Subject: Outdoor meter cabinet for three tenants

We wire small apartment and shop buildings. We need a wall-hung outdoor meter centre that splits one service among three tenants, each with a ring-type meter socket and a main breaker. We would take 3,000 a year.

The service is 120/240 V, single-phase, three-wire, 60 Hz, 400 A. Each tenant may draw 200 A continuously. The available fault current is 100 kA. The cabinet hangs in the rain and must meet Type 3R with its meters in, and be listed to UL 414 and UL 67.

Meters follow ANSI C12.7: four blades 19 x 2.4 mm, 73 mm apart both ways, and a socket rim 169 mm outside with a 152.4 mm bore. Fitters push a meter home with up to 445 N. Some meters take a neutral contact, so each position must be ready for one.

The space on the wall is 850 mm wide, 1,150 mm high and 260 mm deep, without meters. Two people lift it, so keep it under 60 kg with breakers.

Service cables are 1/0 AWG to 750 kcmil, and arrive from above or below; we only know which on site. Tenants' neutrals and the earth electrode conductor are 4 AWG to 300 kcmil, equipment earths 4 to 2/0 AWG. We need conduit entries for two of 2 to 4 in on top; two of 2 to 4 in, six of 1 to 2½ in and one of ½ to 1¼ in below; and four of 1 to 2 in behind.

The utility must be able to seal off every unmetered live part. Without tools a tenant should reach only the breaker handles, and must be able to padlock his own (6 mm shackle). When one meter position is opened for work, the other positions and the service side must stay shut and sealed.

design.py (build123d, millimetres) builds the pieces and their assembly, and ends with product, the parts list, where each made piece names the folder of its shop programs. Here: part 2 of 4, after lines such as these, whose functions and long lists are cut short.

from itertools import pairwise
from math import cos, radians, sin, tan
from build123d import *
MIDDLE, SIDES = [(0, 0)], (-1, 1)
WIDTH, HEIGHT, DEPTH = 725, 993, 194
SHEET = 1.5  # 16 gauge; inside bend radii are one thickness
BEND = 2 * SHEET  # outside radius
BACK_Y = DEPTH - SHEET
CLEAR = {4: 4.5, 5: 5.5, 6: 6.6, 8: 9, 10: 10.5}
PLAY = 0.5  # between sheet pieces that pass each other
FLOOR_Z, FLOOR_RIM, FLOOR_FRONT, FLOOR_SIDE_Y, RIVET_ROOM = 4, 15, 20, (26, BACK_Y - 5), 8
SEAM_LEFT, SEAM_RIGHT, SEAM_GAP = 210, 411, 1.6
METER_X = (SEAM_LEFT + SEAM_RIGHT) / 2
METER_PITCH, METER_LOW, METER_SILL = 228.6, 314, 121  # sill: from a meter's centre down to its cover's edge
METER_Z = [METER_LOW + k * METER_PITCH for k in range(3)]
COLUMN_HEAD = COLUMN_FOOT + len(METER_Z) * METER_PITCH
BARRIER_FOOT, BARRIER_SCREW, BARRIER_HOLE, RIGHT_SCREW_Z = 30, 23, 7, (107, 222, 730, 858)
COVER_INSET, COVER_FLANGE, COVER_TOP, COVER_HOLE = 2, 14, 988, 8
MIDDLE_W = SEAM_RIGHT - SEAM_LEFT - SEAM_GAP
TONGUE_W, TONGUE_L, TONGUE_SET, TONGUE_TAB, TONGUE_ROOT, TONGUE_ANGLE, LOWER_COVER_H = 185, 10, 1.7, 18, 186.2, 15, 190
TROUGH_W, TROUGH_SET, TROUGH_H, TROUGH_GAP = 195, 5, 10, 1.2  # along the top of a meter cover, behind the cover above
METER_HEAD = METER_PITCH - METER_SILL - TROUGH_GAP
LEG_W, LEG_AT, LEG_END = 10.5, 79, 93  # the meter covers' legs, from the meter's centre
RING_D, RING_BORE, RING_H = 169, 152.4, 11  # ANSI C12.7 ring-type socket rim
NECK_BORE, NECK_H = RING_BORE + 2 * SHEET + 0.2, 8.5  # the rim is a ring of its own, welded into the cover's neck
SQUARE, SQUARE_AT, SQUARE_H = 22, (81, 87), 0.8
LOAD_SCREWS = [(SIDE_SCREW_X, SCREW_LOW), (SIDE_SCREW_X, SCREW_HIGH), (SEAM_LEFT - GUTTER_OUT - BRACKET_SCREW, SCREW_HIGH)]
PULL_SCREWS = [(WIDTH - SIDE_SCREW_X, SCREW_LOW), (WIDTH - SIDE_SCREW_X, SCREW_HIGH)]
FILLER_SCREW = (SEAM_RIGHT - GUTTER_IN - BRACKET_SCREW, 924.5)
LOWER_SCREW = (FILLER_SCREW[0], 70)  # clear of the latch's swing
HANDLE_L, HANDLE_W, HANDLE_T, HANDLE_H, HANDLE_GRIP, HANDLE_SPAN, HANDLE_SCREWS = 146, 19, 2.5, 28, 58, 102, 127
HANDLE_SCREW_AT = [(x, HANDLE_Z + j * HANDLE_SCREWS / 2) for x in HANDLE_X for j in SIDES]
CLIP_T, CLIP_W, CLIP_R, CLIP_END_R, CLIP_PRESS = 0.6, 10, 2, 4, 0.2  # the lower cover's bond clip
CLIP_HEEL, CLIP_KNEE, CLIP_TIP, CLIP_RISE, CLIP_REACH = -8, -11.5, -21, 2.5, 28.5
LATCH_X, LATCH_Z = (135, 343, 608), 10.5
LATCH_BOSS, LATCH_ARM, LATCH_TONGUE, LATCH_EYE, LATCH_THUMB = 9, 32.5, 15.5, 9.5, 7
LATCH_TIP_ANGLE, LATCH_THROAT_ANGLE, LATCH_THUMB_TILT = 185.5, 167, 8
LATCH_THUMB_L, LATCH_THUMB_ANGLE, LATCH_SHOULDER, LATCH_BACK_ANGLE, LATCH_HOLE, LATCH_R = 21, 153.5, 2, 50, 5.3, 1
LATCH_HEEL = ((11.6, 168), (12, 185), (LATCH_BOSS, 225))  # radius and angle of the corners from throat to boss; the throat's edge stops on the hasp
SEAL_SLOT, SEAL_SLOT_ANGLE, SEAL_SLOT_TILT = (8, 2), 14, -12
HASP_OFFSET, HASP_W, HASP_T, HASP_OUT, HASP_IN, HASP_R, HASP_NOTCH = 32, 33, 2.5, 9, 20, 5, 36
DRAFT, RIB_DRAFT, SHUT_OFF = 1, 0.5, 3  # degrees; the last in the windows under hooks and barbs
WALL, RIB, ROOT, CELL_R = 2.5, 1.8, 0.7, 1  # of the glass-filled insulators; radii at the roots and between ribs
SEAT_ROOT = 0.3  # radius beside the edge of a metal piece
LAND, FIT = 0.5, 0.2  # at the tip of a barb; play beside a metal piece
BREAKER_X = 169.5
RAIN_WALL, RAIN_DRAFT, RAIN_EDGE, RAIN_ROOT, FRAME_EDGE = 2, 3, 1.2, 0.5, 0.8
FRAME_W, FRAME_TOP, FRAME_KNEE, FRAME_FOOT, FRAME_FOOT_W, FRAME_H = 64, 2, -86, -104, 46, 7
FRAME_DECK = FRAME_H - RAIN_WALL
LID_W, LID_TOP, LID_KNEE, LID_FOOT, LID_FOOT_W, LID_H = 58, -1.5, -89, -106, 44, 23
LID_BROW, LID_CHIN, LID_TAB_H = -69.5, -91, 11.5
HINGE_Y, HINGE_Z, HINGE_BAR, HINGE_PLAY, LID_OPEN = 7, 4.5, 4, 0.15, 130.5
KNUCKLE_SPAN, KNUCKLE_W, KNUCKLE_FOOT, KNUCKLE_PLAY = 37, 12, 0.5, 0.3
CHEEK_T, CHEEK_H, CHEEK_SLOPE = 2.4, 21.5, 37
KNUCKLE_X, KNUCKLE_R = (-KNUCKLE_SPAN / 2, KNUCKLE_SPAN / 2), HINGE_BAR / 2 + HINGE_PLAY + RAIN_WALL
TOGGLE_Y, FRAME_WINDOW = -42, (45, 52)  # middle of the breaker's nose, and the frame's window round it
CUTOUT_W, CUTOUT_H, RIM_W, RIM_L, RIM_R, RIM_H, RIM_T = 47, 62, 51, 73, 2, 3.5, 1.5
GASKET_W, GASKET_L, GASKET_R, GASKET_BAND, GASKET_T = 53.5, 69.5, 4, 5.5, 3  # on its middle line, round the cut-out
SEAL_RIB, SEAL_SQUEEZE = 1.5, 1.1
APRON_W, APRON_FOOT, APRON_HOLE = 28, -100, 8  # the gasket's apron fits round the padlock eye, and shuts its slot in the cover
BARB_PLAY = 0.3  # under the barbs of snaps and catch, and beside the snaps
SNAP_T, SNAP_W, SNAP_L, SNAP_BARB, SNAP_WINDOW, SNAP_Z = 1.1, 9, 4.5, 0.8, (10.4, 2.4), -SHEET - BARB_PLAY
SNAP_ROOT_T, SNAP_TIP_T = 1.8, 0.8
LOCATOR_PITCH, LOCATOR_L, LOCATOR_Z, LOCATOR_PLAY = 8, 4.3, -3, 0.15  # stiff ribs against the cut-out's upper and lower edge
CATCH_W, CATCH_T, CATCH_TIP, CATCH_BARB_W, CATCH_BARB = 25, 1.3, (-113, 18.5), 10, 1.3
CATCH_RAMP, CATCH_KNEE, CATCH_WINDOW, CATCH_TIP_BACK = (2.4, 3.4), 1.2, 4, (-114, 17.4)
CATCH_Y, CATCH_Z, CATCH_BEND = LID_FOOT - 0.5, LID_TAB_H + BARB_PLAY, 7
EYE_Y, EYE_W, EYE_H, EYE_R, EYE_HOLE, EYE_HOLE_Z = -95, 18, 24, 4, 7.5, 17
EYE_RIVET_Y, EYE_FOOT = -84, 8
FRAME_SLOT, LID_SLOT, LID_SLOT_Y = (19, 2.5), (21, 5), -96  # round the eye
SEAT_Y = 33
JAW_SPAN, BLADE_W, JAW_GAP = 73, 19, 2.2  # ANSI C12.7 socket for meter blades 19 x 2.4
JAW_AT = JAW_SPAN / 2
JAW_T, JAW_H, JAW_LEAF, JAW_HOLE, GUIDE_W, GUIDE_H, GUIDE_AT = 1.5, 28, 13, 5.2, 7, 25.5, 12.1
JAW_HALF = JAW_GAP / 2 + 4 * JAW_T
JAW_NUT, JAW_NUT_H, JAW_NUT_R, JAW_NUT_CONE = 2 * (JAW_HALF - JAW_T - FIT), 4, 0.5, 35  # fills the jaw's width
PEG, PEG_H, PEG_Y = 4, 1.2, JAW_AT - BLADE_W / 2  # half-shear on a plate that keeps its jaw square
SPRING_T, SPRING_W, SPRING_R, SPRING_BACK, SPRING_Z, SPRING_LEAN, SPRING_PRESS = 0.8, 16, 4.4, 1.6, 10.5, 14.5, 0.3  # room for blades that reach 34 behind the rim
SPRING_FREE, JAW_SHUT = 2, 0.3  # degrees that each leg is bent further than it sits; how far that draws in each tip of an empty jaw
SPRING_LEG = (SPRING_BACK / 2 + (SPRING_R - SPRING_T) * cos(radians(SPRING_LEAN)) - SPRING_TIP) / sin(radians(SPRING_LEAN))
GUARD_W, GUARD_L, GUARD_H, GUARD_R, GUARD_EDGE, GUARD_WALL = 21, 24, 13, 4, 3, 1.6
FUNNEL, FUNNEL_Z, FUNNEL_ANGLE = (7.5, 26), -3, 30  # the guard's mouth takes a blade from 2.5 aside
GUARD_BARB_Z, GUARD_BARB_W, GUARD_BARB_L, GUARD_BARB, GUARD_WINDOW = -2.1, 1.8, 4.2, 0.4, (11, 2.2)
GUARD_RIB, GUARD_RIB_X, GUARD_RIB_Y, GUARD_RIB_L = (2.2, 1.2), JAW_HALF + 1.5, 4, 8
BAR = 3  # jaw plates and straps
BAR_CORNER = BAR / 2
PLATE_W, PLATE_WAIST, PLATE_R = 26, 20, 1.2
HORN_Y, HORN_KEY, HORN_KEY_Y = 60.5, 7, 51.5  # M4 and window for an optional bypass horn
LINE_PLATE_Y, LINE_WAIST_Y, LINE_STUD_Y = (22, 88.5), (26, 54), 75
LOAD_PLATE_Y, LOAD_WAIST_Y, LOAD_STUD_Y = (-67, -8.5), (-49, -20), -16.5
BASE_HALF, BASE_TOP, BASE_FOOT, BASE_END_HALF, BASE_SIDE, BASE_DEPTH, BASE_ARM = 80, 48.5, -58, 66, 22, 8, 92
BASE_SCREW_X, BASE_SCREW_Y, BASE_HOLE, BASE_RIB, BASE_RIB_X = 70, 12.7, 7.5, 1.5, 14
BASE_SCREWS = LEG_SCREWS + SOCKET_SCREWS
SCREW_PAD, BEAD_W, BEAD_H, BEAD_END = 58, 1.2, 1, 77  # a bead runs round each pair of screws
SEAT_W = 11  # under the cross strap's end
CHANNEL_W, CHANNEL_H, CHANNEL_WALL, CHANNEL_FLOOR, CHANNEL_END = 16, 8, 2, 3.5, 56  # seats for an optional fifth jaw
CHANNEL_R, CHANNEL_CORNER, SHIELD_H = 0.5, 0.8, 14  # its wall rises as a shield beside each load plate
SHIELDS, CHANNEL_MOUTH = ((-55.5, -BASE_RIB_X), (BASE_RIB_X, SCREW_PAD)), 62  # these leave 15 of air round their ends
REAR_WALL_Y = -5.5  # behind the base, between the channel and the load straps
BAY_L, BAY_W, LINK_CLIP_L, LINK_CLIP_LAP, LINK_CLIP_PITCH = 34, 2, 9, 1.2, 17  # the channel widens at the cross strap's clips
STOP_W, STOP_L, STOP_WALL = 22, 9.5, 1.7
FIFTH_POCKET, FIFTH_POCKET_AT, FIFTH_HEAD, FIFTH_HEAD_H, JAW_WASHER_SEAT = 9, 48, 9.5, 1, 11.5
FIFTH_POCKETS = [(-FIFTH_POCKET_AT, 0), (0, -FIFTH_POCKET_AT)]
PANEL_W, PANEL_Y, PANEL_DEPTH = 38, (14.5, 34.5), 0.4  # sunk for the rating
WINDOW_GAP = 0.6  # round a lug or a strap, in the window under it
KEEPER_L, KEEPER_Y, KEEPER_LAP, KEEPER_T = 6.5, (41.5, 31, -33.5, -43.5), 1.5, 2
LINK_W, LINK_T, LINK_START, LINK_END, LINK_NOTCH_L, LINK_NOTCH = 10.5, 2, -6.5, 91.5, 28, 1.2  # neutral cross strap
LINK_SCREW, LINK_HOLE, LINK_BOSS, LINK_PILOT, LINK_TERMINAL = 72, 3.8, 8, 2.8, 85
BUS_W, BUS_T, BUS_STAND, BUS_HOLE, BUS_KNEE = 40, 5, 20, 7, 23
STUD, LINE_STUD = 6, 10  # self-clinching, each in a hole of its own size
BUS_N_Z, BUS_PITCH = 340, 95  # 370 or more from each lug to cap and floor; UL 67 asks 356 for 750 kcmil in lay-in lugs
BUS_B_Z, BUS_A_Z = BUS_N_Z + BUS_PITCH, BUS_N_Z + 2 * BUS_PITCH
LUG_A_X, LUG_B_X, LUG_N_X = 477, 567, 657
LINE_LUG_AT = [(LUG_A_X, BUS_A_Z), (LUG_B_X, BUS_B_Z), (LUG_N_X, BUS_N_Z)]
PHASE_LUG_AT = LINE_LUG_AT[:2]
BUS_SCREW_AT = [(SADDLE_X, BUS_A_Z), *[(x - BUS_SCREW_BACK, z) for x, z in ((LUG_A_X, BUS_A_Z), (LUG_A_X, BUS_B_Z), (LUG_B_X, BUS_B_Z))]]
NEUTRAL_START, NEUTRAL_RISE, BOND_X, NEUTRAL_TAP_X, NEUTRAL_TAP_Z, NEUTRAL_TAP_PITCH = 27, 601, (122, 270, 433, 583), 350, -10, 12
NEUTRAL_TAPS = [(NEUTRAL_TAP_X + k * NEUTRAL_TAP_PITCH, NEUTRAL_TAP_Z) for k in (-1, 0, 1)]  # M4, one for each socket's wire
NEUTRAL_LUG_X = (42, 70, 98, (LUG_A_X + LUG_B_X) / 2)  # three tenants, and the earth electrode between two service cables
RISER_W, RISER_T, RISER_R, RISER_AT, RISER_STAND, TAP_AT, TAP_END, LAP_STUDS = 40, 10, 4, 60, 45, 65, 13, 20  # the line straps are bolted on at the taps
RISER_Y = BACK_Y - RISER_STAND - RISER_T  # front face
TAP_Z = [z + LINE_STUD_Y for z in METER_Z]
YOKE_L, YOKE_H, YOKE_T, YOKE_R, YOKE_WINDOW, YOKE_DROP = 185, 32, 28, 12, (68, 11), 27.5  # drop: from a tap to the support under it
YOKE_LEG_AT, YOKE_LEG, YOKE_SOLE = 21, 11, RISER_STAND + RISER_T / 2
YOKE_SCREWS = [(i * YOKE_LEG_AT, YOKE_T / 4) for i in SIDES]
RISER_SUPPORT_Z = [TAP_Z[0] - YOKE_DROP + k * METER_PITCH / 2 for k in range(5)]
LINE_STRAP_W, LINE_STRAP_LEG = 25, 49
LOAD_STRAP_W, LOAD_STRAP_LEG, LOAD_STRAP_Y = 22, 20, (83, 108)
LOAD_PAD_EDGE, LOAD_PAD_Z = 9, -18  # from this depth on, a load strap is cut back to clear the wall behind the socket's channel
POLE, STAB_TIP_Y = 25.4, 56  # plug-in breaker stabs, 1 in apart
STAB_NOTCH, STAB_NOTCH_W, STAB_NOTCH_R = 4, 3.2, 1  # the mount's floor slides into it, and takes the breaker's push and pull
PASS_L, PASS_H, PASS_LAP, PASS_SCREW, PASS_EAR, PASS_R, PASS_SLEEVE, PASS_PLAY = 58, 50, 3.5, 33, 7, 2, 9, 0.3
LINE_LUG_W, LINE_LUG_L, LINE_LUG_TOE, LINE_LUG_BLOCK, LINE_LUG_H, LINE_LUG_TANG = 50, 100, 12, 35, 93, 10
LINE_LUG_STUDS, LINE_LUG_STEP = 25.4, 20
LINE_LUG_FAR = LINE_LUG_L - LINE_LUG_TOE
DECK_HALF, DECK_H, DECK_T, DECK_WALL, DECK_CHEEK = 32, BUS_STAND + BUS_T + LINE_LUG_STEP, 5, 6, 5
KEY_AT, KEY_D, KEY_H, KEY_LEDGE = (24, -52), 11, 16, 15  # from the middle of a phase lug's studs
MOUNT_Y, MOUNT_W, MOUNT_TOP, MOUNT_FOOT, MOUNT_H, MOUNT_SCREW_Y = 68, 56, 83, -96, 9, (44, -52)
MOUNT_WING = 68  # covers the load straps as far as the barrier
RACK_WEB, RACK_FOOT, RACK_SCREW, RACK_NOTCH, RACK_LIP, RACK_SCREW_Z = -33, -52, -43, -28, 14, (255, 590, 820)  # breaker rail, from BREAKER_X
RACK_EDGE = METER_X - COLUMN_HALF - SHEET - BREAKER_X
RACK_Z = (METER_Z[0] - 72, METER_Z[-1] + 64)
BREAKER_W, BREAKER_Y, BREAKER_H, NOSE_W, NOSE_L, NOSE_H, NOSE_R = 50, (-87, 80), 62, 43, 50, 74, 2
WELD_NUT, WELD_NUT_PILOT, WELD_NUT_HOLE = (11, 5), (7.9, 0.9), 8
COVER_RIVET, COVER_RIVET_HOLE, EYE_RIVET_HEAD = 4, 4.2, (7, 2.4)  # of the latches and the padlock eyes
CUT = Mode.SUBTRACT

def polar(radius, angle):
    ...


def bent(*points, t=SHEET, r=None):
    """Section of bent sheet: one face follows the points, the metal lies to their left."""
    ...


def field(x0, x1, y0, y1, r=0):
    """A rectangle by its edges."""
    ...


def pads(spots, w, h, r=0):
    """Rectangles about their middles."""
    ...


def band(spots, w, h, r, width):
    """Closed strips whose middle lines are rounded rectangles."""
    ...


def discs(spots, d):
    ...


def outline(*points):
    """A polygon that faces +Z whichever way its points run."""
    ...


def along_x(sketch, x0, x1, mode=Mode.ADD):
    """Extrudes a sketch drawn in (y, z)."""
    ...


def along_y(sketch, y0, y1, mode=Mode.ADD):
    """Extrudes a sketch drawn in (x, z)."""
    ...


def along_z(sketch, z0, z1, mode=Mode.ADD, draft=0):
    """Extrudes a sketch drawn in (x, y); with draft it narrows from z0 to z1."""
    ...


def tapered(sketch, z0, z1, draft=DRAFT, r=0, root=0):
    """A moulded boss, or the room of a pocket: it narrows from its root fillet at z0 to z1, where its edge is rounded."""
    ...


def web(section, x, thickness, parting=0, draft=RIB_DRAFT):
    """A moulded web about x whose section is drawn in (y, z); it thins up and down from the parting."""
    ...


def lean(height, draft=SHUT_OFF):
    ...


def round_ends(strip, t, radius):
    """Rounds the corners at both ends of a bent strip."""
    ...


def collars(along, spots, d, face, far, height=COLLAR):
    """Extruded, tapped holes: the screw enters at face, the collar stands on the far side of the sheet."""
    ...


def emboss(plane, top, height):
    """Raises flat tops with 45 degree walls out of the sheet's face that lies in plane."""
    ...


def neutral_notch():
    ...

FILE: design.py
def make_breaker_rail():
    """With the left barrier, to which its lips are spot welded, it makes a shut duct round the load straps, which stay live with the breakers off"""
    face, foot, relief = MOUNT_Y + MOUNT_H, BACK_Y - SHEET, BEND + 1
    low, high = RACK_Z
    with BuildPart() as rail:
        along_z(bent((RACK_FOOT, foot), (RACK_WEB, foot), (RACK_WEB, face), (RACK_EDGE - SHEET, face), (RACK_EDGE - SHEET, face - RACK_LIP)), low + relief, high - relief)
        along_y(bent((RACK_EDGE - PLAY, high), (RACK_WEB, high), (RACK_WEB, low), (RACK_EDGE - PLAY, low)), face + relief, BACK_Y - relief)
        for z in METER_Z:
            middle = z + LOAD_STUD_Y + STAB_NOTCH / 2
            along_y(pads([(RACK_EDGE, middle)], 2 * (RACK_EDGE - RACK_NOTCH), PASS_H + STAB_NOTCH), face - RACK_LIP, face + SHEET, CUT)  # air round the straps
            along_y(pads([(RACK_EDGE, middle)], 2 * relief, MOUNT_WING + 2 * STAB_NOTCH), face - RACK_LIP, face + SHEET, CUT)  # room for the mount's wing
        along_x(neutral_notch(), RACK_FOOT, RACK_EDGE, CUT)
        along_y(discs([(RACK_SCREW, z) for z in RACK_SCREW_Z], BARRIER_HOLE), foot, BACK_Y, CUT)
        collars(along_y, [(0, z + y) for z in METER_Z for y in MOUNT_SCREW_Y], 5, face, face + SHEET)
    return rail.part


# ---------------------------------------------------------------- Covers: the face is z = 0
def cover_section(left, right):
    return bent((right, -COVER_FLANGE), (right, 0), (left, 0), (left, -COVER_FLANGE))


def tongue_section():
    """Leaves the lower cover and steps back behind the cover above."""
    knee = TONGUE_ROOT + BEND * tan(radians(TONGUE_ANGLE / 2))
    heel = knee + TONGUE_SET / tan(radians(TONGUE_ANGLE))
    return bent((heel + TONGUE_L, -TONGUE_SET), (heel, -TONGUE_SET), (knee, 0), (TONGUE_ROOT - 1, 0))


def cover_pan(foot, depth, inset=0):
    """A meter cover's outside, or the room behind its sheet: rounded along the sides and the head."""
    half = MIDDLE_W / 2 - inset
    with BuildPart() as pan:
        along_z(field(-half, half, foot, METER_HEAD - inset), -depth, -inset)
        fillet(pan.edges().filter_by(lambda edge: edge.center().Y > foot + 1 and edge.center().Z > 1 - depth), BEND - inset)
    return pan.part


def latch_holes(x):
    along_z(discs([(x, LATCH_Z)], COVER_RIVET_HOLE), -SHEET, 0, CUT)
    along_z(pads([(x - HASP_OFFSET, 0)], HASP_NOTCH, 2 * FLOOR_Z), -SHEET, 0, CUT)


def make_load_cover():
    with BuildPart() as cover:
        along_y(cover_section(COVER_INSET, SEAM_LEFT - SEAM_GAP / 2), 0, COVER_TOP)
        along_z(discs(LOAD_SCREWS, COVER_HOLE), -SHEET, 0, CUT)
        along_z(pads([(BREAKER_X, z + TOGGLE_Y) for z in METER_Z], CUTOUT_W, CUTOUT_H), -SHEET, 0, CUT)
        along_z(pads([(BREAKER_X, z + EYE_Y + SHEET / 2) for z in METER_Z], EYE_W + PLAY, BEND + PLAY), -SHEET, 0, CUT)
        along_z(discs([(BREAKER_X, z + EYE_RIVET_Y) for z in METER_Z], COVER_RIVET_HOLE), -SHEET, 0, CUT)
        latch_holes(LATCH_X[0])
    return cover.part


def make_pull_cover():
    with BuildPart() as cover:
        along_y(cover_section(SEAM_RIGHT + SEAM_GAP / 2, WIDTH - COVER_INSET), 0, COVER_TOP)
        along_z(discs(PULL_SCREWS, COVER_HOLE), -SHEET, 0, CUT)
        along_z(discs(HANDLE_SCREW_AT, WELD_NUT_HOLE), -SHEET, 0, CUT)
        latch_holes(LATCH_X[2])
    return cover.part


def make_lower_cover():
    with BuildPart() as cover:
        along_y(cover_section(-MIDDLE_W / 2, MIDDLE_W / 2), 0, LOWER_COVER_H)
        for i in SIDES:
            outer, inner = i * TONGUE_W / 2, i * (TONGUE_W / 2 - TONGUE_TAB)
            along_z(field(outer + i * SHEET, inner - i * SHEET, TONGUE_ROOT - SHEET / 2, LOWER_COVER_H), -SHEET, 0, CUT)  # bend reliefs
            along_x(tongue_section(), outer, inner)
        along_z(discs([(LOWER_SCREW[0] - METER_X, LOWER_SCREW[1])], COVER_HOLE), -SHEET, 0, CUT)
        latch_holes(LATCH_X[1] - METER_X)
    return cover.part


def make_filler():
    with BuildPart() as filler:
        along_y(cover_section(-MIDDLE_W / 2, MIDDLE_W / 2), 0, COVER_TOP - COLUMN_HEAD)
        along_z(discs([(FILLER_SCREW[0] - METER_X, FILLER_SCREW[1] - COLUMN_HEAD)], COVER_HOLE), -SHEET, 0, CUT)
    return filler.part


def make_meter_cover():
    """About the meter's centre. The trough catches what the seam above lets in, and reaches into both gutters."""
    with BuildPart() as cover:
        add(cover_pan(-METER_SILL, COVER_FLANGE))
        add(cover_pan(-METER_SILL, COVER_FLANGE, SHEET), mode=CUT)
        along_z(field(SHEET - MIDDLE_W / 2, MIDDLE_W / 2 - SHEET, METER_HEAD - BEND, METER_HEAD), -COVER_FLANGE, SHEET - TROUGH_SET, CUT)
        along_x(bent((METER_HEAD + TROUGH_H, -TROUGH_SET), (METER_HEAD, -TROUGH_SET), (METER_HEAD, -BEND)), -TROUGH_W / 2, TROUGH_W / 2)
        along_z(discs(MIDDLE, RING_D), -SHEET, 0, CUT)
        revolve(Plane.XZ * bent((NECK_BORE / 2, NECK_H), (NECK_BORE / 2, -SHEET), (RING_D / 2, -SHEET)), Axis.Z)
        emboss(Plane.XY, pads([SQUARE_AT], SQUARE, SQUARE, SHEET), SQUARE_H)
    return cover.part


def make_cover_leg():
    """Two are welded behind a meter cover, and hold and earth it under the socket's upper screws, where the sealed meter hides them. X from the meter's centre, Z from the base."""
    top = SEAT_Y - 2 * SHEET
    with BuildPart() as leg:
        along_y(bent((BASE_SCREW_X - LEG_W / 2, 0), (LEG_AT + SHEET, 0), (LEG_AT + SHEET, top), (LEG_END, top)), -LEG_W / 2, LEG_W / 2)
        round_ends(leg, SHEET, SHEET)
        along_z(discs([(BASE_SCREW_X, 0)], CLEAR[5]), 0, SHEET, CUT)
    return leg.part


def make_meter_ring():
    """The meter seats on its face, and the sealing ring grips behind it."""
    with BuildPart() as ring:
        revolve(Plane.XZ * bent((RING_D / 2, RING_H), (RING_BORE / 2, RING_H), (RING_BORE / 2, 0)), Axis.Z)
    return ring.part


def make_handle():
    half = [(HANDLE_GRIP / 2, HANDLE_H - HANDLE_T), (HANDLE_SPAN / 2, 0), (HANDLE_L / 2, 0)]
    with BuildPart() as handle:
        along_x(bent(*[(-y, z) for y, z in reversed(half)], *half, t=HANDLE_T), -HANDLE_W / 2, HANDLE_W / 2)
        with GridLocations(0, HANDLE_SCREWS, 1, 2):
            Hole(CLEAR[6] / 2)
    return handle.part


def make_latch():
    """Turns about Z. Its tongue is an arc about the pivot; the thumb flange lies along X."""
    tip, throat = LATCH_TIP_ANGLE - LATCH_THUMB_TILT, LATCH_THROAT_ANGLE - LATCH_THUMB_TILT
    outer, inner = LATCH_ARM + LATCH_TONGUE / 2, LATCH_ARM - LATCH_TONGUE / 2
    left, top = polar(outer, LATCH_THUMB_ANGLE)
    right, back = left + LATCH_THUMB_L, polar(LATCH_BOSS, LATCH_BACK_ANGLE)
    heel = [polar(*corner) for corner in LATCH_HEEL]
    with BuildPart() as latch:
        with BuildSketch() as blank:
            with BuildLine():
                Polyline(back, (right + LATCH_SHOULDER, top), (left, top))
                RadiusArc((left, top), polar(outer, tip), -outer)
                Line(polar(outer, tip), polar(inner, tip))
                RadiusArc(polar(inner, tip), polar(inner, throat), inner)
                Polyline(polar(inner, throat), *heel, back)
            make_face()
            fillet([blank.vertices().sort_by_distance(corner)[0] for corner in (polar(inner, throat), heel[1])], LATCH_R)
            Circle(LATCH_BOSS)
            with Locations(polar(LATCH_ARM, tip)):
                Circle(LATCH_TONGUE / 2)
                Circle(LATCH_EYE / 2, mode=CUT)  # padlock
            with PolarLocations(LATCH_ARM, 1, tip - SEAL_SLOT_ANGLE):
                SlotOverall(*SEAL_SLOT, rotation=SEAL_SLOT_TILT, mode=CUT)  # wire seal
            Circle(LATCH_HOLE / 2, mode=CUT)
        extrude(amount=SHEET)
        along_x(bent((top - SHEET / 3, 0), (top + BEND, 0), (top + BEND, LATCH_THUMB)), left, right)
    return latch.part


# ---------------------------------------------------------------- Rain covers
def shield(width, top, knee, foot, foot_width, inset=0):
    """Outline of the frame and of the lid."""
    half = [(foot_width / 2, foot), (width / 2, knee), (width / 2, top)]
    with BuildSketch() as shape:
        Polygon(*half, *[(-x, y) for x, y in reversed(half)], align=None)
        if inset:
            offset(amount=-inset, kind=Kind.INTERSECTION)
    return shape.sketch


def frame_shell(wall=0):
    """The frame's outside, or the room behind its wall."""
    with BuildPart() as shell:
        add(tapered(shield(FRAME_W, FRAME_TOP, FRAME_KNEE, FRAME_FOOT, FRAME_FOOT_W, wall), 0, FRAME_H - wall, RAIN_DRAFT))
        fillet(shell.edges().filter_by_position(Axis.Z, 1, FRAME_H), FRAME_EDGE)
    return shell.part


def frame_hollows():
    """All that is open to the back. The lid's bars go into their seats from behind, and the load cover shuts them in."""
    radius = HINGE_BAR / 2 + HINGE_PLAY
    y, z = polar(radius, SHUT_OFF)
    with BuildPart() as hollows:
        with BuildSketch(*[Plane((x, HINGE_Y, HINGE_Z), (0, 1, 0), (1, 0, 0)) for x in KNUCKLE_X]):
            with BuildLine():
                Polyline((-y, z), (-y - lean(HINGE_Z + z), -HINGE_Z), (y + lean(HINGE_Z + z), -HINGE_Z), (y, z))
                ThreePointArc((y, z), (0, radius), (-y, z))
            make_face()
        extrude(amount=KNUCKLE_W, both=True)
        add(tapered(pads([(x, HINGE_Y) for x in KNUCKLE_X], KNUCKLE_W + 1, 4 * HINGE_BAR), 0, FRAME_H, SHUT_OFF), mode=Mode.INTERSECT)
        add(tapered(pads([(x, 0) for x in KNUCKLE_X], KNUCKLE_W - 2 * RAIN_WALL, 2 * (HINGE_Y - KNUCKLE_R)), 0, FRAME_DECK, RAIN_DRAFT))
        add(frame_shell(RAIN_WALL))
    return hollows.part


def snap_places():
    """The middle of each snap leg's outer edge, in the corners of the cover's cut-out, and the way that its barb points."""
    return [(i * ((CUTOUT_W - SNAP_W) / 2 - BARB_PLAY), TOGGLE_Y + j * (CUTOUT_H - FIT) / 2, j) for i in SIDES for j in SIDES]


def snap_section(edge, way):
    """A leg in (y, z): it tapers from its root in the deck to the barb's lead-in."""
    deck, root = FRAME_DECK + RAIN_WALL / 2, (-SNAP_ROOT_T, FRAME_DECK)
    leg = [(SNAP_BARB, deck), (SNAP_BARB, SNAP_Z - LAND), (SNAP_TIP_T - SNAP_T, -SNAP_L), (-SNAP_T, -SNAP_L), root, (-2 * SNAP_ROOT_T, FRAME_DECK), (-2 * SNAP_ROOT_T, deck)]
    with BuildSketch() as section:
        add(outline(*[(edge + way * y, z) for y, z in leg]))
        fillet(section.vertices().sort_by_distance((edge - way * SNAP_ROOT_T, FRAME_DECK))[0], FRAME_EDGE)
    return section.sketch


def locating_ribs():
    """They take a hand's push along the cover, so that the barbs keep their overlap."""
    reach = (CUTOUT_H - LOCATOR_L) / 2 - LOCATOR_PLAY + lean(FRAME_DECK, RIB_DRAFT)
    spots = [(k * LOCATOR_PITCH, TOGGLE_Y + j * reach) for k in (-1, 0, 1) for j in SIDES]
    return tapered(pads(spots, RIB, LOCATOR_L, RAIN_ROOT), FRAME_DECK, LOCATOR_Z, RIB_DRAFT, SEAT_ROOT, SEAT_ROOT)


def snap_windows():
    spots = [(x, y + way * (SNAP_WINDOW[1] / 2 - lean(FRAME_H - SNAP_Z))) for x, y, way in snap_places()]
    return tapered(pads(spots, *SNAP_WINDOW), FRAME_H, SNAP_Z, SHUT_OFF)


def catch_back():
    """The catch's lower face in (y, z), from its root to its tip."""
    return [(CATCH_Y - CATCH_T + lean(CATCH_Z + LAND), 0), (CATCH_Y - CATCH_T, CATCH_Z + LAND), CATCH_TIP_BACK]


def catch_window():
    """Under the catch's barb; it also drains the frame."""
    half = CATCH_BARB_W / 2 + 1
    return tapered(field(-half, half, CATCH_Y - CATCH_WINDOW, FRAME_FOOT + CATCH_WINDOW), 0, CATCH_Z, SHUT_OFF)


def make_rain_frame():
    middle = [(0, TOGGLE_Y)]
    with BuildPart() as frame:
        add(frame_shell())
        for x in KNUCKLE_X:  # hooks over the lid's bars
            add(tapered(field(x - KNUCKLE_W / 2, x + KNUCKLE_W / 2, KNUCKLE_FOOT, HINGE_Y + KNUCKLE_R + FIT), 0, HINGE_Z + KNUCKLE_R, RAIN_DRAFT, RAIN_EDGE))
        add(frame_hollows(), mode=CUT)
        add(tapered(band(middle, RIM_W, RIM_L, RIM_R, RIM_T), FRAME_H, FRAME_H + RIM_H, root=RAIN_ROOT))  # rain rim inside the lid
        add(tapered(band(middle, GASKET_W, GASKET_L, GASKET_R, SEAL_RIB), FRAME_DECK, GASKET_T - SEAL_SQUEEZE, root=RAIN_ROOT))  # presses into the gasket
        add(tapered(pads(middle, *FRAME_WINDOW, NOSE_R), FRAME_H, FRAME_DECK), mode=CUT)
        add(tapered(pads([(0, EYE_Y)], *FRAME_SLOT), FRAME_H, FRAME_DECK), mode=CUT)
        for x, edge, way in snap_places():
            add(web(snap_section(edge, way), x, SNAP_W, FRAME_DECK))
        add(snap_windows(), mode=CUT)
        add(locating_ribs())
        heel = catch_back()[0][0] + CATCH_T
        with BuildSketch(mode=Mode.PRIVATE) as arm:
            add(outline((FRAME_FOOT + 1, 0), *catch_back(), CATCH_TIP, (CATCH_Y, CATCH_Z + CATCH_KNEE), (heel, CATCH_T), (FRAME_FOOT + 1, CATCH_T)))
            fillet(arm.vertices().sort_by_distance((heel, CATCH_T))[0], RAIN_EDGE / 2)
        add(web(arm.sketch, 0, CATCH_W, draft=DRAFT))
        nose = CATCH_Y + CATCH_BARB
        crest_y, crest_z = nose - CATCH_RAMP[0], CATCH_Z + CATCH_RAMP[1]
        ramp = outline((CATCH_Y - 1, CATCH_Z), (nose, CATCH_Z), (nose, CATCH_Z + LAND), (crest_y, crest_z), (crest_y - RAIN_WALL, crest_z))
        add(web(ramp, 0, CATCH_BARB_W, CATCH_Z, DRAFT))
        add(catch_window(), mode=CUT)
    return frame.part


def make_rain_gasket():
    """Self-adhesive closed-cell EPDM, squeezed by the frame's rib: keeps water that runs down the cover off the breaker"""
    with BuildPart() as gasket:
        along_z(band(MIDDLE, GASKET_W, GASKET_L, GASKET_R, GASKET_BAND), 0, GASKET_T)
        along_z(field(-APRON_W / 2, APRON_W / 2, APRON_FOOT - TOGGLE_Y, -GASKET_L / 2, RIM_R), 0, GASKET_T)
        along_z(discs([(0, EYE_RIVET_Y - TOGGLE_Y)], APRON_HOLE), 0, GASKET_T, CUT)
        along_z(pads([(0, EYE_Y - TOGGLE_Y)], EYE_W, SHEET), 0, GASKET_T, CUT)
    return gasket.part


def lid_shell(wall=0):
    """The lid's outside, or the room behind its wall."""
    with BuildPart() as shell:
        add(tapered(shield(LID_W, LID_TOP, LID_KNEE, LID_FOOT, LID_FOOT_W, wall), FRAME_H, LID_H - wall, RAIN_DRAFT))
        chin = outline((LID_BROW + wall / 4, LID_H - wall), (LID_CHIN + wall / 4, LID_TAB_H - wall), (LID_FOOT, LID_TAB_H - wall), (LID_FOOT, LID_H - wall))
        along_x(chin, -LID_W / 2, LID_W / 2, CUT)
        fillet(shell.edges().filter_by_position(Axis.Z, FRAME_H + 1, LID_H), ROOT if wall else RAIN_EDGE)
    return shell.part


def cheek_back():
    """The rear edge of the lid's cheeks in (y, z), from the lid to the hinge's level."""
    return [(LID_TOP - RAIN_EDGE, FRAME_H), (FRAME_TOP + KNUCKLE_PLAY, FRAME_H), (HINGE_Y - HINGE_Z + HINGE_PLAY, HINGE_Z)]


def make_rain_lid():
    """Each hinge bar joins two cheeks, whose round ends bear on the load cover."""
    radius, apart = HINGE_Z - HINGE_PLAY, KNUCKLE_W + CHEEK_T + 2 * KNUCKLE_PLAY
    with BuildPart() as lid:
        add(lid_shell())
        with BuildSketch(mode=Mode.PRIVATE) as cheek:
            crest = Vector(HINGE_Y, HINGE_Z) + polar(radius, CHEEK_SLOPE)
            with BuildLine():
                Polyline(crest, (LID_TOP, CHEEK_H), (LID_TOP - RAIN_WALL, CHEEK_H), *cheek_back())
                ThreePointArc(cheek_back()[-1], (HINGE_Y, HINGE_PLAY), crest)
            make_face()
        for x in KNUCKLE_X:
            add([web(cheek.sketch, x + i * apart / 2, CHEEK_T, HINGE_Z) for i in SIDES])
            fillet(lid.edges(Select.NEW).filter_by(lambda edge: edge.length > CHEEK_H / 2 and abs(edge.center().X) < abs(x) + apart / 2), RAIN_ROOT)
            along_x(discs([(HINGE_Y, HINGE_Z)], HINGE_BAR), x - apart / 2, x + apart / 2)
        add(tapered(pads([(0, LID_FOOT + RAIN_WALL / 2)], CATCH_BARB_W + 2, RAIN_WALL), FRAME_H, LID_TAB_H))  # a square edge for the catch
        add(lid_shell(RAIN_WALL), mode=CUT)
        add(tapered(pads([(0, LID_SLOT_Y)], *LID_SLOT, CELL_R), LID_TAB_H, LID_TAB_H - RAIN_WALL), mode=CUT)
    return lid.part


def make_padlock_eye():
    """The rivet's axis is Z; the foot lies behind the cover."""
    y = EYE_Y - EYE_RIVET_Y - SHEET / 2
    with BuildPart() as eye:
        along_x(bent((y, EYE_H), (y, -2 * SHEET), (EYE_FOOT, -2 * SHEET)), -EYE_W / 2, EYE_W / 2)
        fillet(eye.edges().filter_by(Axis.Y).group_by(Axis.Z)[-1], EYE_R)
        along_y(discs([(0, EYE_HOLE_Z)], EYE_HOLE), y, y + SHEET, CUT)
        Hole(COVER_RIVET_HOLE / 2)
    return eye.part


# ---------------------------------------------------------------- Socket
def base_outline(inset=0):
    half = [(BASE_END_HALF, BASE_FOOT), (BASE_HALF, -BASE_SIDE), (BASE_HALF, BASE_SIDE), (BASE_END_HALF, BASE_TOP)]
    with BuildSketch() as shape:
        Polygon(*half, *[(-x, y) for x, y in reversed(half)], align=None)
        if inset:
            offset(amount=-inset, kind=Kind.INTERSECTION)
        else:
            fillet(shape.vertices(), WALL + ROOT)
    return shape.sketch


def channel(inset, end, r=0):
    """The T in which the cross strap and a fifth jaw lie."""
    half = CHANNEL_W / 2 - inset
    with BuildSketch() as shape:
        add([field(inset - CHANNEL_END, end, -half, half), field(-half, half, inset - CHANNEL_END, 0)])
        add(field(JAW_AT - BAY_L / 2 + inset, JAW_AT + BAY_L / 2 - inset, 0, half + BAY_W))
        if r:
            fillet(shape.vertices(), r)
    return shape.sketch


def keepers(start, end, length):
    """One rectangle for each lug over a jaw plate, from start to end off the plate's middle."""
    return pads([(i * JAW_AT + side * (start + end) / 2, y) for i in SIDES for side in SIDES for y in KEEPER_Y], end - start, length)


def link_clips(start, end, length):
    return pads([(JAW_AT + i * LINK_CLIP_PITCH / 2, (start + end) / 2) for i in SIDES], length, end - start)


def base_hollows():
    """All that is open to the back: cells between ribs, the channels' coring, and windows under the lugs and for the load straps"""
    edge, roof, floor, gap = PLATE_W / 2 + FIT, BAR + FIT, CHANNEL_FLOOR - WALL, WINDOW_GAP + lean(BASE_DEPTH - WALL)
    rib_at = [(i * x, 0) for i in SIDES for x in (BASE_RIB_X, SCREW_PAD)]
    wall_at, wall_l = [(i * (BASE_RIB_X + SCREW_PAD) / 2, REAR_WALL_Y) for i in SIDES], SCREW_PAD - BASE_RIB_X
    with BuildSketch() as cells:
        add(base_outline(WALL))
        add(pads(wall_at, wall_l, RIB), mode=CUT)
        add([pads(rib_at, BASE_RIB, 2 * BASE_HALF), pads([(0, BASE_SIDE)], 2 * SCREW_PAD, BASE_RIB), pads(BASE_SCREWS, 2 * (BASE_SCREW_X - SCREW_PAD), BASE_RIB)], mode=CUT)
        fillet(cells.vertices(), CELL_R)
    with BuildSketch() as coring:
        add(channel(WALL, SCREW_PAD))
        add([pads(rib_at, BASE_RIB + 2, CHANNEL_W), pads(wall_at, wall_l, RIB + 2), pads(FIFTH_POCKETS, FIFTH_POCKET + 2 * WALL, FIFTH_POCKET + 2 * WALL)], mode=CUT)
        fillet(coring.vertices(), ROOT)
    with BuildPart() as hollows:
        add([tapered(cells.sketch, -BASE_DEPTH, -WALL, r=ROOT), tapered(coring.sketch, -WALL, floor, r=CHANNEL_R)])
        add(tapered(field(SCREW_PAD + RIB, BASE_ARM - CHANNEL_WALL, CHANNEL_WALL - SEAT_W / 2, SEAT_W / 2 - CHANNEL_WALL, CELL_R), -BASE_DEPTH, floor, r=ROOT))
        add([tapered(discs(BASE_SCREWS, BASE_HOLE + 2 * RIB), -WALL, -BASE_DEPTH), tapered(discs([(LINK_SCREW, 0)], LINK_BOSS), floor, -BASE_DEPTH, root=CHANNEL_R)], mode=CUT)
        add(tapered(keepers(PLATE_WAIST / 2 - KEEPER_LAP - WINDOW_GAP, edge + lean(WALL + roof), KEEPER_L + 2 * WINDOW_GAP), -WALL, roof, SHUT_OFF))
        add(tapered(link_clips(LINK_W / 2 - LINK_CLIP_LAP - WINDOW_GAP, CHANNEL_W / 2 - FIT, LINK_CLIP_L + 2 * WINDOW_GAP), -WALL, CHANNEL_FLOOR + LINK_T + FIT, SHUT_OFF))
        for i in SIDES:
            across = LOAD_STUD_Y - LOAD_STRAP_W / 2 - gap, LOAD_STUD_Y + LOAD_PAD_EDGE + gap
            add(tapered(field(i * (LOAD_STRAP_LEG - gap), i * (JAW_AT + edge + gap), *across, CELL_R), -BASE_DEPTH, FIT, SHUT_OFF))
    return hollows.part

def make_socket_base():
    stop, cell = LINE_PLATE_Y[0] - FIT - STOP_L / 2, (STOP_W - STOP_WALL) / 2
    with BuildPart() as base:
        add(tapered(base_outline(), -BASE_DEPTH, 0, r=ROOT))
        add(tapered(field(0, BASE_ARM, -SEAT_W / 2, SEAT_W / 2, WALL), -BASE_DEPTH, CHANNEL_FLOOR))
        for i in SIDES:
            with BuildSketch(mode=Mode.PRIVATE) as bead:
                add(band([(i * BASE_HALF, 0)], 2 * (BASE_HALF - SCREW_PAD), 2 * BASE_SIDE, BEAD_W, BEAD_W))
                add(field(0, i * BEAD_END, BASE_FOOT, BASE_TOP), mode=Mode.INTERSECT)
            along_z(bead.sketch, 0, BEAD_H)
        add(tapered(channel(0, CHANNEL_MOUTH, CHANNEL_CORNER), 0, CHANNEL_H, root=ROOT))
        add([tapered(field(*span, -CHANNEL_W / 2, 0), 0, SHIELD_H) for span in SHIELDS])
        add(tapered(channel(CHANNEL_WALL, BASE_ARM, CHANNEL_CORNER), SHIELD_H, CHANNEL_FLOOR, r=CHANNEL_R), mode=CUT)
        add(tapered(link_clips(LINK_W / 2 - LINK_CLIP_LAP, (CHANNEL_W + BAY_W) / 2, LINK_CLIP_L), CHANNEL_FLOOR, CHANNEL_H))
        add(tapered(keepers(PLATE_WAIST / 2 - KEEPER_LAP, PLATE_W / 2 + 2 * FIT + WALL, KEEPER_L), 0, BAR + FIT + KEEPER_T, root=SEAT_ROOT))  # the jaw plates slide in under these
        add(tapered(pads([(i * JAW_AT, stop) for i in SIDES], STOP_W, STOP_L, CELL_R), 0, CHANNEL_H, root=SEAT_ROOT))  # stops of the line plates
        add(tapered(pads([(i * JAW_AT + side * cell / 2, stop) for i in SIDES for side in SIDES], cell - STOP_WALL, STOP_L - 2 * STOP_WALL, CELL_R), CHANNEL_H, 0, r=ROOT), mode=CUT)
        add(base_hollows(), mode=CUT)
        add(tapered(pads(FIFTH_POCKETS, FIFTH_POCKET, FIFTH_POCKET, CELL_R), CHANNEL_FLOOR, 0, r=CHANNEL_R), mode=CUT)  # blind, for the tab and the screw head of a fifth jaw
        along_z(discs([(-JAW_AT, 0), (0, -JAW_AT)], FIFTH_HEAD), CHANNEL_FLOOR - FIFTH_HEAD_H, CHANNEL_FLOOR, CUT)
        along_z(discs([(LINK_SCREW, 0)], LINK_PILOT), WALL - BASE_DEPTH, CHANNEL_FLOOR, CUT)
        along_z(discs([(0, 0), (LINK_TERMINAL, 0)], CLEAR[4]), 0, CHANNEL_FLOOR, CUT)
        along_z(field(-PANEL_W / 2, PANEL_W / 2, *PANEL_Y), -PANEL_DEPTH, 0, CUT)
        along_z(discs([(i * JAW_AT, j * JAW_AT) for i in SIDES for j in SIDES], JAW_WASHER_SEAT), -WALL, 0, CUT)  # the jaw screws' washers lock the plates here
        along_z(discs(BASE_SCREWS, BASE_HOLE), -BASE_DEPTH, 0, CUT)
    return base.part


def jaw_plate(span, waist, stud, way):
    """Y from the meter's centre; way is 1 above it and -1 below."""
    with BuildPart() as plate:
        along_z(field(-PLATE_W / 2, PLATE_W / 2, *span), 0, BAR)
        for i in SIDES:
            along_z(field(i * PLATE_WAIST / 2, i * PLATE_W, *waist), 0, BAR, CUT)
        if way < 0:
            along_z(pads([(0, -HORN_KEY_Y)], HORN_KEY, HORN_KEY), 0, BAR, CUT)
        fillet(plate.edges().filter_by(Axis.Z), PLATE_R)
        for y, d in ((stud, CLEAR[6]), (way * JAW_AT, CLEAR[5]), (way * HORN_Y, 4)):
            along_z(discs([(0, y)], d), 0, BAR, CUT)
        along_z(discs([(0, way * PEG_Y)], PEG), BAR, BAR + PEG_H)
        along_z(discs([(0, way * PEG_Y)], PEG), 0, PEG_H, CUT)
    return plate.part


def make_line_plate():
    return jaw_plate(LINE_PLATE_Y, LINE_WAIST_Y, LINE_STUD_Y, 1)


def make_load_plate():
    return jaw_plate(LOAD_PLATE_Y, LOAD_WAIST_Y, LOAD_STUD_Y, -1)


def make_jaw():
    """A U whose ends roll inward as the lead-in and run back down as the contact leaves; the tab at -Y guides the blade's edge."""
    roll_x, roll_z = JAW_HALF - 2 * JAW_T, JAW_H - 2 * JAW_T
    with BuildPart() as jaw:
        with BuildSketch(Plane.XZ):
            with Locations((roll_x, roll_z)):
                Circle(2 * JAW_T)
                Circle(JAW_T, mode=CUT)
                Rectangle(4 * JAW_T, 2 * JAW_T, align=(Align.CENTER, Align.MAX), mode=CUT)
            add(field(JAW_GAP / 2, JAW_GAP / 2 + JAW_T, JAW_H - JAW_LEAF, roll_z))
            mirror(about=Plane.YZ)
            add(bent((-JAW_HALF, roll_z), (-JAW_HALF, 0), (JAW_HALF, 0), (JAW_HALF, roll_z), t=JAW_T))
        extrude(amount=BLADE_W / 2, both=True)
        along_x(bent((-GUIDE_AT - JAW_T, GUIDE_H), (-GUIDE_AT - JAW_T, 0), (0, 0), t=JAW_T), -GUIDE_W / 2, GUIDE_W / 2)
        fillet(jaw.edges().filter_by(Axis.Y).filter_by_position(Axis.Y, -GUIDE_AT - JAW_T, -GUIDE_AT).group_by(Axis.Z)[-1], JAW_T)
        along_z(discs(MIDDLE, JAW_HOLE), 0, JAW_T, CUT)
        along_z(discs([(0, BLADE_W / 2)], PEG + FIT), 0, JAW_T, CUT)
    return jaw.part


def jaw_nut_cone():
    """The nut's underside in (r, z): it seats between the jaw's bends and rises clear of them."""
    seat = JAW_HALF - 2 * JAW_T
    return [(seat, 0), (JAW_NUT, (JAW_NUT - seat) * tan(radians(JAW_NUT_CONE)))]


def make_jaw_nut():
    """The jaw's sides hold it while the screw is tightened from behind."""
    with BuildPart() as nut:
        along_z(pads(MIDDLE, JAW_NUT, JAW_NUT, JAW_NUT_R), 0, JAW_NUT_H)
        revolve(Plane.XZ * outline(*jaw_nut_cone(), (JAW_NUT, 0)), Axis.Z, mode=CUT)
        Hole(5 / 2)
    return nut.part


def make_jaw_spring():
    """A horseshoe inside the jaw, whose tips press the leaves on the meter's blade with 87 N."""
    corner = Vector(SPRING_BACK / 2 + SPRING_R * tan(radians(45 + SPRING_LEAN / 2)), -SPRING_R)
    tip = Vector(SPRING_BACK / 2, 0) + polar(SPRING_R, SPRING_LEAN) + polar(SPRING_LEG, 90 + SPRING_LEAN)
    with BuildPart() as spring:
        along_y(bent((-tip.X, tip.Y), (-corner.X, corner.Y), corner, tip, t=SPRING_T, r=SPRING_R - SPRING_T), -SPRING_W / 2, SPRING_W / 2)
    return spring.part


def guard_shell(wall=0):
    """The guard's outside, or the room behind its wall; the jaw's tips touch z = 0."""
    return tapered(pads(MIDDLE, GUARD_W - 2 * wall, GUARD_L - 2 * wall, GUARD_R - wall), GUARD_WALL - GUARD_H, GUARD_WALL - wall, r=GUARD_EDGE - wall)


def guard_windows():
    """Over the barbs."""
    return tapered(pads([(0, j * BLADE_W / 2) for j in SIDES], *GUARD_WINDOW), GUARD_WALL, GUARD_BARB_Z, SHUT_OFF)


def guard_funnel():
    """Leads a blade in between the jaw's tips."""
    return tapered(pads(MIDDLE, *FUNNEL), GUARD_WALL, FUNNEL_Z, FUNNEL_ANGLE)


def make_jaw_guard():
    """Barbs on the end walls catch inside the jaw's rolled tips."""
    end, tip = (GUARD_L - GUARD_WALL) / 2, BLADE_W / 2 - GUARD_BARB
    with BuildPart() as guard:
        add(guard_shell())
        add(guard_shell(GUARD_WALL), mode=CUT)
        add(tapered(pads([(i * GUARD_RIB_X, j * GUARD_RIB_Y) for i in SIDES for j in SIDES], *GUARD_RIB), 0, -GUARD_RIB_L, RIB_DRAFT))  # ribs that centre it
        for j in SIDES:
            barb = outline((j * end, GUARD_BARB_Z), (j * tip, GUARD_BARB_Z), (j * tip, GUARD_BARB_Z - LAND), (j * end, GUARD_BARB_Z - GUARD_BARB_L))
            add([web(barb, i * (JAW_HALF - 2 * JAW_T - JAW_SHUT / 2), GUARD_BARB_W, GUARD_BARB_Z, DRAFT) for i in SIDES])
        add([guard_funnel(), guard_windows()], mode=CUT)
    return guard.part


def make_cross_strap():
    with BuildPart() as strap:
        with BuildSketch() as blank:
            add(field(LINK_START, LINK_END, -LINK_W / 2, LINK_W / 2))
            with Locations((JAW_AT, (LINK_NOTCH - LINK_W) / 2)):  # draws back from the load plate
                Trapezoid(LINK_NOTCH_L + 2 * LINK_NOTCH, LINK_NOTCH, 45, mode=CUT)
            fillet(blank.vertices(), LINK_T / 2)
        extrude(amount=LINK_T)
        along_z(discs([(0, 0), (LINK_TERMINAL, 0)], 4), 0, LINK_T, CUT)  # M4: fifth jaw, neutral wire
        along_z(discs([(LINK_SCREW, 0)], LINK_HOLE), 0, LINK_T, CUT)
    return strap.part


def make_bond_clip():
    """Screwed under the end barrier; its tip earths the lower cover by a bare bracket, and presses it down on its hasp."""
    reach = CLIP_REACH + CLIP_PRESS - CLIP_T
    with BuildPart() as clip:
        along_y(bent((CLIP_TIP, reach), (CLIP_KNEE, reach - CLIP_RISE), (CLIP_HEEL, 0), (CLIP_W / 2, 0), t=CLIP_T, r=CLIP_R), -CLIP_W / 2, CLIP_W / 2)
        round_ends(clip, CLIP_T, CLIP_END_R)
        along_z(discs(MIDDLE, CLEAR[5]), 0, CLIP_T, CUT)
    return clip.part


# ---------------------------------------------------------------- Conductors and their insulators
def line_studs(lug_x):
    return [(lug_x + i * LINE_LUG_STUDS / 2, 0) for i in SIDES]


def phase_bus(side, lug_x, level):
    """X as in the cabinet; z = 0 lies on the lug base. The left end steps forward to the back of its riser."""
    riser, rise = METER_X + side * RISER_AT, RISER_STAND - BUS_STAND - BUS_T
    knee = riser + BUS_KNEE
    with BuildPart() as bus:
        along_y(bent((riser - RISER_W / 2, rise), (knee, rise), (knee + rise, 0), (lug_x + LINE_LUG_W / 2, 0), t=BUS_T), -BUS_W / 2, BUS_W / 2)
        along_z(discs([(riser, j * LAP_STUDS / 2) for j in SIDES], BUS_HOLE), rise, rise + BUS_T, CUT)
        along_z(discs(line_studs(lug_x), LINE_STUD), 0, BUS_T, CUT)
        along_z(discs([(x, 0) for x, z in BUS_SCREW_AT if z == level], CLEAR[8]), 0, BUS_T, CUT)
    return bus.part


def make_bus_a():
    return phase_bus(-1, LUG_A_X, BUS_A_Z)


def make_bus_b():
    return phase_bus(1, LUG_B_X, BUS_B_Z)


def make_neutral_bus():
    """Lies on the back, to which it is bonded, and rises to its line lug."""
    low = -BUS_STAND
    with BuildPart() as bus:
        along_y(bent((NEUTRAL_START, low), (NEUTRAL_RISE, low), (NEUTRAL_RISE + BUS_STAND, 0), (LUG_N_X + LINE_LUG_W / 2, 0), t=BUS_T), -BUS_W / 2, BUS_W / 2)
        for places, d in ((NEUTRAL_LUG_X, STUD), (BOND_X, BUS_HOLE)):
            along_z(discs([(x, 0) for x in places], d), low, low + BUS_T, CUT)
        along_z(discs(NEUTRAL_TAPS, 4), low, low + BUS_T, CUT)
        along_z(discs(line_studs(LUG_N_X), LINE_STUD), 0, BUS_T, CUT)
    return bus.part


def make_riser():
    """Y as z in the cabinet; pierced for either cross bus, and turned over for the left side."""
    laps = [z + j * LAP_STUDS / 2 for z in (BUS_A_Z, BUS_B_Z) for j in SIDES]
    with BuildPart() as riser:
        along_y(pads(MIDDLE, RISER_W, RISER_T, RISER_R), RISER_SUPPORT_Z[0] - YOKE_T / 2, TAP_Z[-1] + TAP_END)
        with Locations(*[(TAP_AT - RISER_AT, y) for y in TAP_Z], *[(0, y) for y in laps]):
            Hole(STUD / 2)
    return riser.part


def make_line_strap():
    """X from the meter's centre; the foot lies on the riser at z = 0, the pad behind the line plate."""
    pad = RISER_Y - SEAT_Y - BAR
    with BuildPart() as strap:
        along_y(bent((JAW_AT - PLATE_W / 2, pad), (LINE_STRAP_LEG, pad), (LINE_STRAP_LEG, 0), (TAP_AT + TAP_END, 0), t=BAR), -LINE_STRAP_W / 2, LINE_STRAP_W / 2)
        round_ends(strap, BAR, BAR_CORNER)
        along_z(discs([(JAW_AT, 0)], STUD), pad, pad + BAR, CUT)
        along_z(discs([(TAP_AT, 0)], BUS_HOLE), 0, BAR, CUT)
    return strap.part


def load_strap(side):
    """In the socket's frame: from behind a load plate, back, left through the barrier, and forward again as the breaker's stab."""
    run = SEAT_Y - LOAD_STRAP_Y[side > 0]
    stab = BREAKER_X - METER_X - side * POLE / 2 + BAR / 2
    pad, leg = (0, LOAD_STRAP_LEG) if side > 0 else (-BAR, -LOAD_STRAP_LEG - BAR)
    edge, tip, floor = LOAD_STRAP_W / 2, SEAT_Y - STAB_TIP_Y, SEAT_Y - MOUNT_Y - MOUNT_H + WALL / 2
    with BuildSketch() as relief:
        add(outline((LOAD_PAD_EDGE, BAR), (LOAD_PAD_EDGE, LOAD_PAD_Z), (edge, LOAD_PAD_Z - BAR), (edge, run), (edge + BAR, run), (edge + BAR, BAR)))
        fillet(relief.vertices().filter_by_position(Axis.Y, LOAD_PAD_Z - BAR, LOAD_PAD_Z), BAR)
    with BuildSketch() as notch:
        add([pads([(edge, floor)], 2 * STAB_NOTCH, STAB_NOTCH_W), pads([(edge + STAB_NOTCH, floor)], 2 * STAB_NOTCH, 3 * STAB_NOTCH_W)])
        fillet(notch.vertices(), STAB_NOTCH_R)
    with BuildPart() as strap:
        along_y(bent((side * (JAW_AT + PLATE_W / 2), pad), (leg, pad), (leg, run), (stab, run), (stab, tip), t=BAR), -LOAD_STRAP_W / 2, LOAD_STRAP_W / 2)
        along_x(relief.sketch, 0, side * SCREW_PAD, CUT)
        fillet(strap.edges().filter_by(lambda end: abs(end.length - BAR) < 1e-4 and (side * end.center().X > JAW_AT and end.center().Z > -BAR or abs(end.center().Z - tip) < 1e-4)), BAR)
        along_x(notch.sketch, stab - BAR, stab, CUT)
        along_z(discs([(side * JAW_AT, 0)], STUD), -BAR, 0, CUT)
    return strap.part


def make_load_strap_a():
    return load_strap(-1)


def make_load_strap_b():
    return load_strap(1)


def yoke_moulding():
    """A yoke, slid on both risers: its shut eyes take the force that parts them as a straight pull, which stays off the screws. Z runs along the risers, Y to the back."""
    with BuildSketch() as yoke:
        RectangleRounded(YOKE_L, YOKE_H, YOKE_R)
        RectangleRounded(*YOKE_WINDOW, RISER_R, mode=CUT)
        with GridLocations(2 * RISER_AT, 0, 2, 1):
            RectangleRounded(RISER_W + 2 * FIT, RISER_T + 2 * FIT, RISER_R + FIT, mode=CUT)
    with BuildSketch() as legged:
        add([yoke.sketch, *[field(x - YOKE_LEG / 2, x + YOKE_LEG / 2, YOKE_H / 2, YOKE_SOLE) for x, z in YOKE_SCREWS]])
        fillet(legged.vertices().filter_by(lambda corner: abs(corner.X) < RISER_AT and corner.Y > YOKE_H / 2 - 1), CELL_R)
    with BuildPart() as moulding:
        add([tapered(legged.sketch, 0, YOKE_T / 2, RIB_DRAFT), tapered(yoke.sketch, 0, -YOKE_T / 2, RIB_DRAFT)])
    return moulding.part


def make_riser_support():
    with BuildPart() as support:
        add(yoke_moulding())
        along_y(discs(YOKE_SCREWS, CLEAR[5]), -YOKE_H / 2, YOKE_SOLE, CUT)
    return support.part


def deck_outline(inset=0):
    """The lug base's deck: a step under each lug, and the slant that joins them."""
    corners = [(LUG_A_X + i * DECK_HALF, BUS_A_Z + LINE_LUG_FAR) for i in SIDES] + [(LUG_N_X + DECK_HALF, BUS_N_Z + v) for v in (LINE_LUG_FAR, DECK_HALF)]
    for x, z in reversed(PHASE_LUG_AT):
        corners += [(x + u, z + v) for u, v in ((KEY_LEDGE, DECK_HALF - BUS_PITCH), (KEY_LEDGE, KEY_LEDGE - 2 * DECK_HALF), (DECK_HALF, -DECK_HALF), (DECK_HALF, DECK_HALF))]
    with BuildSketch() as shape:
        add(outline(*corners, (LUG_A_X - DECK_HALF, BUS_A_Z + DECK_HALF)))
        if inset:
            offset(amount=-inset, kind=Kind.INTERSECTION)
    return shape.sketch


def under_lugs(u0, u1, v0, v1, r=0):
    """One rectangle at each line lug, by its edges from the middle of the studs."""
    return pads([(x + (u0 + u1) / 2, z + (v0 + v1) / 2) for x, z in LINE_LUG_AT], abs(u1 - u0), v1 - v0, r)
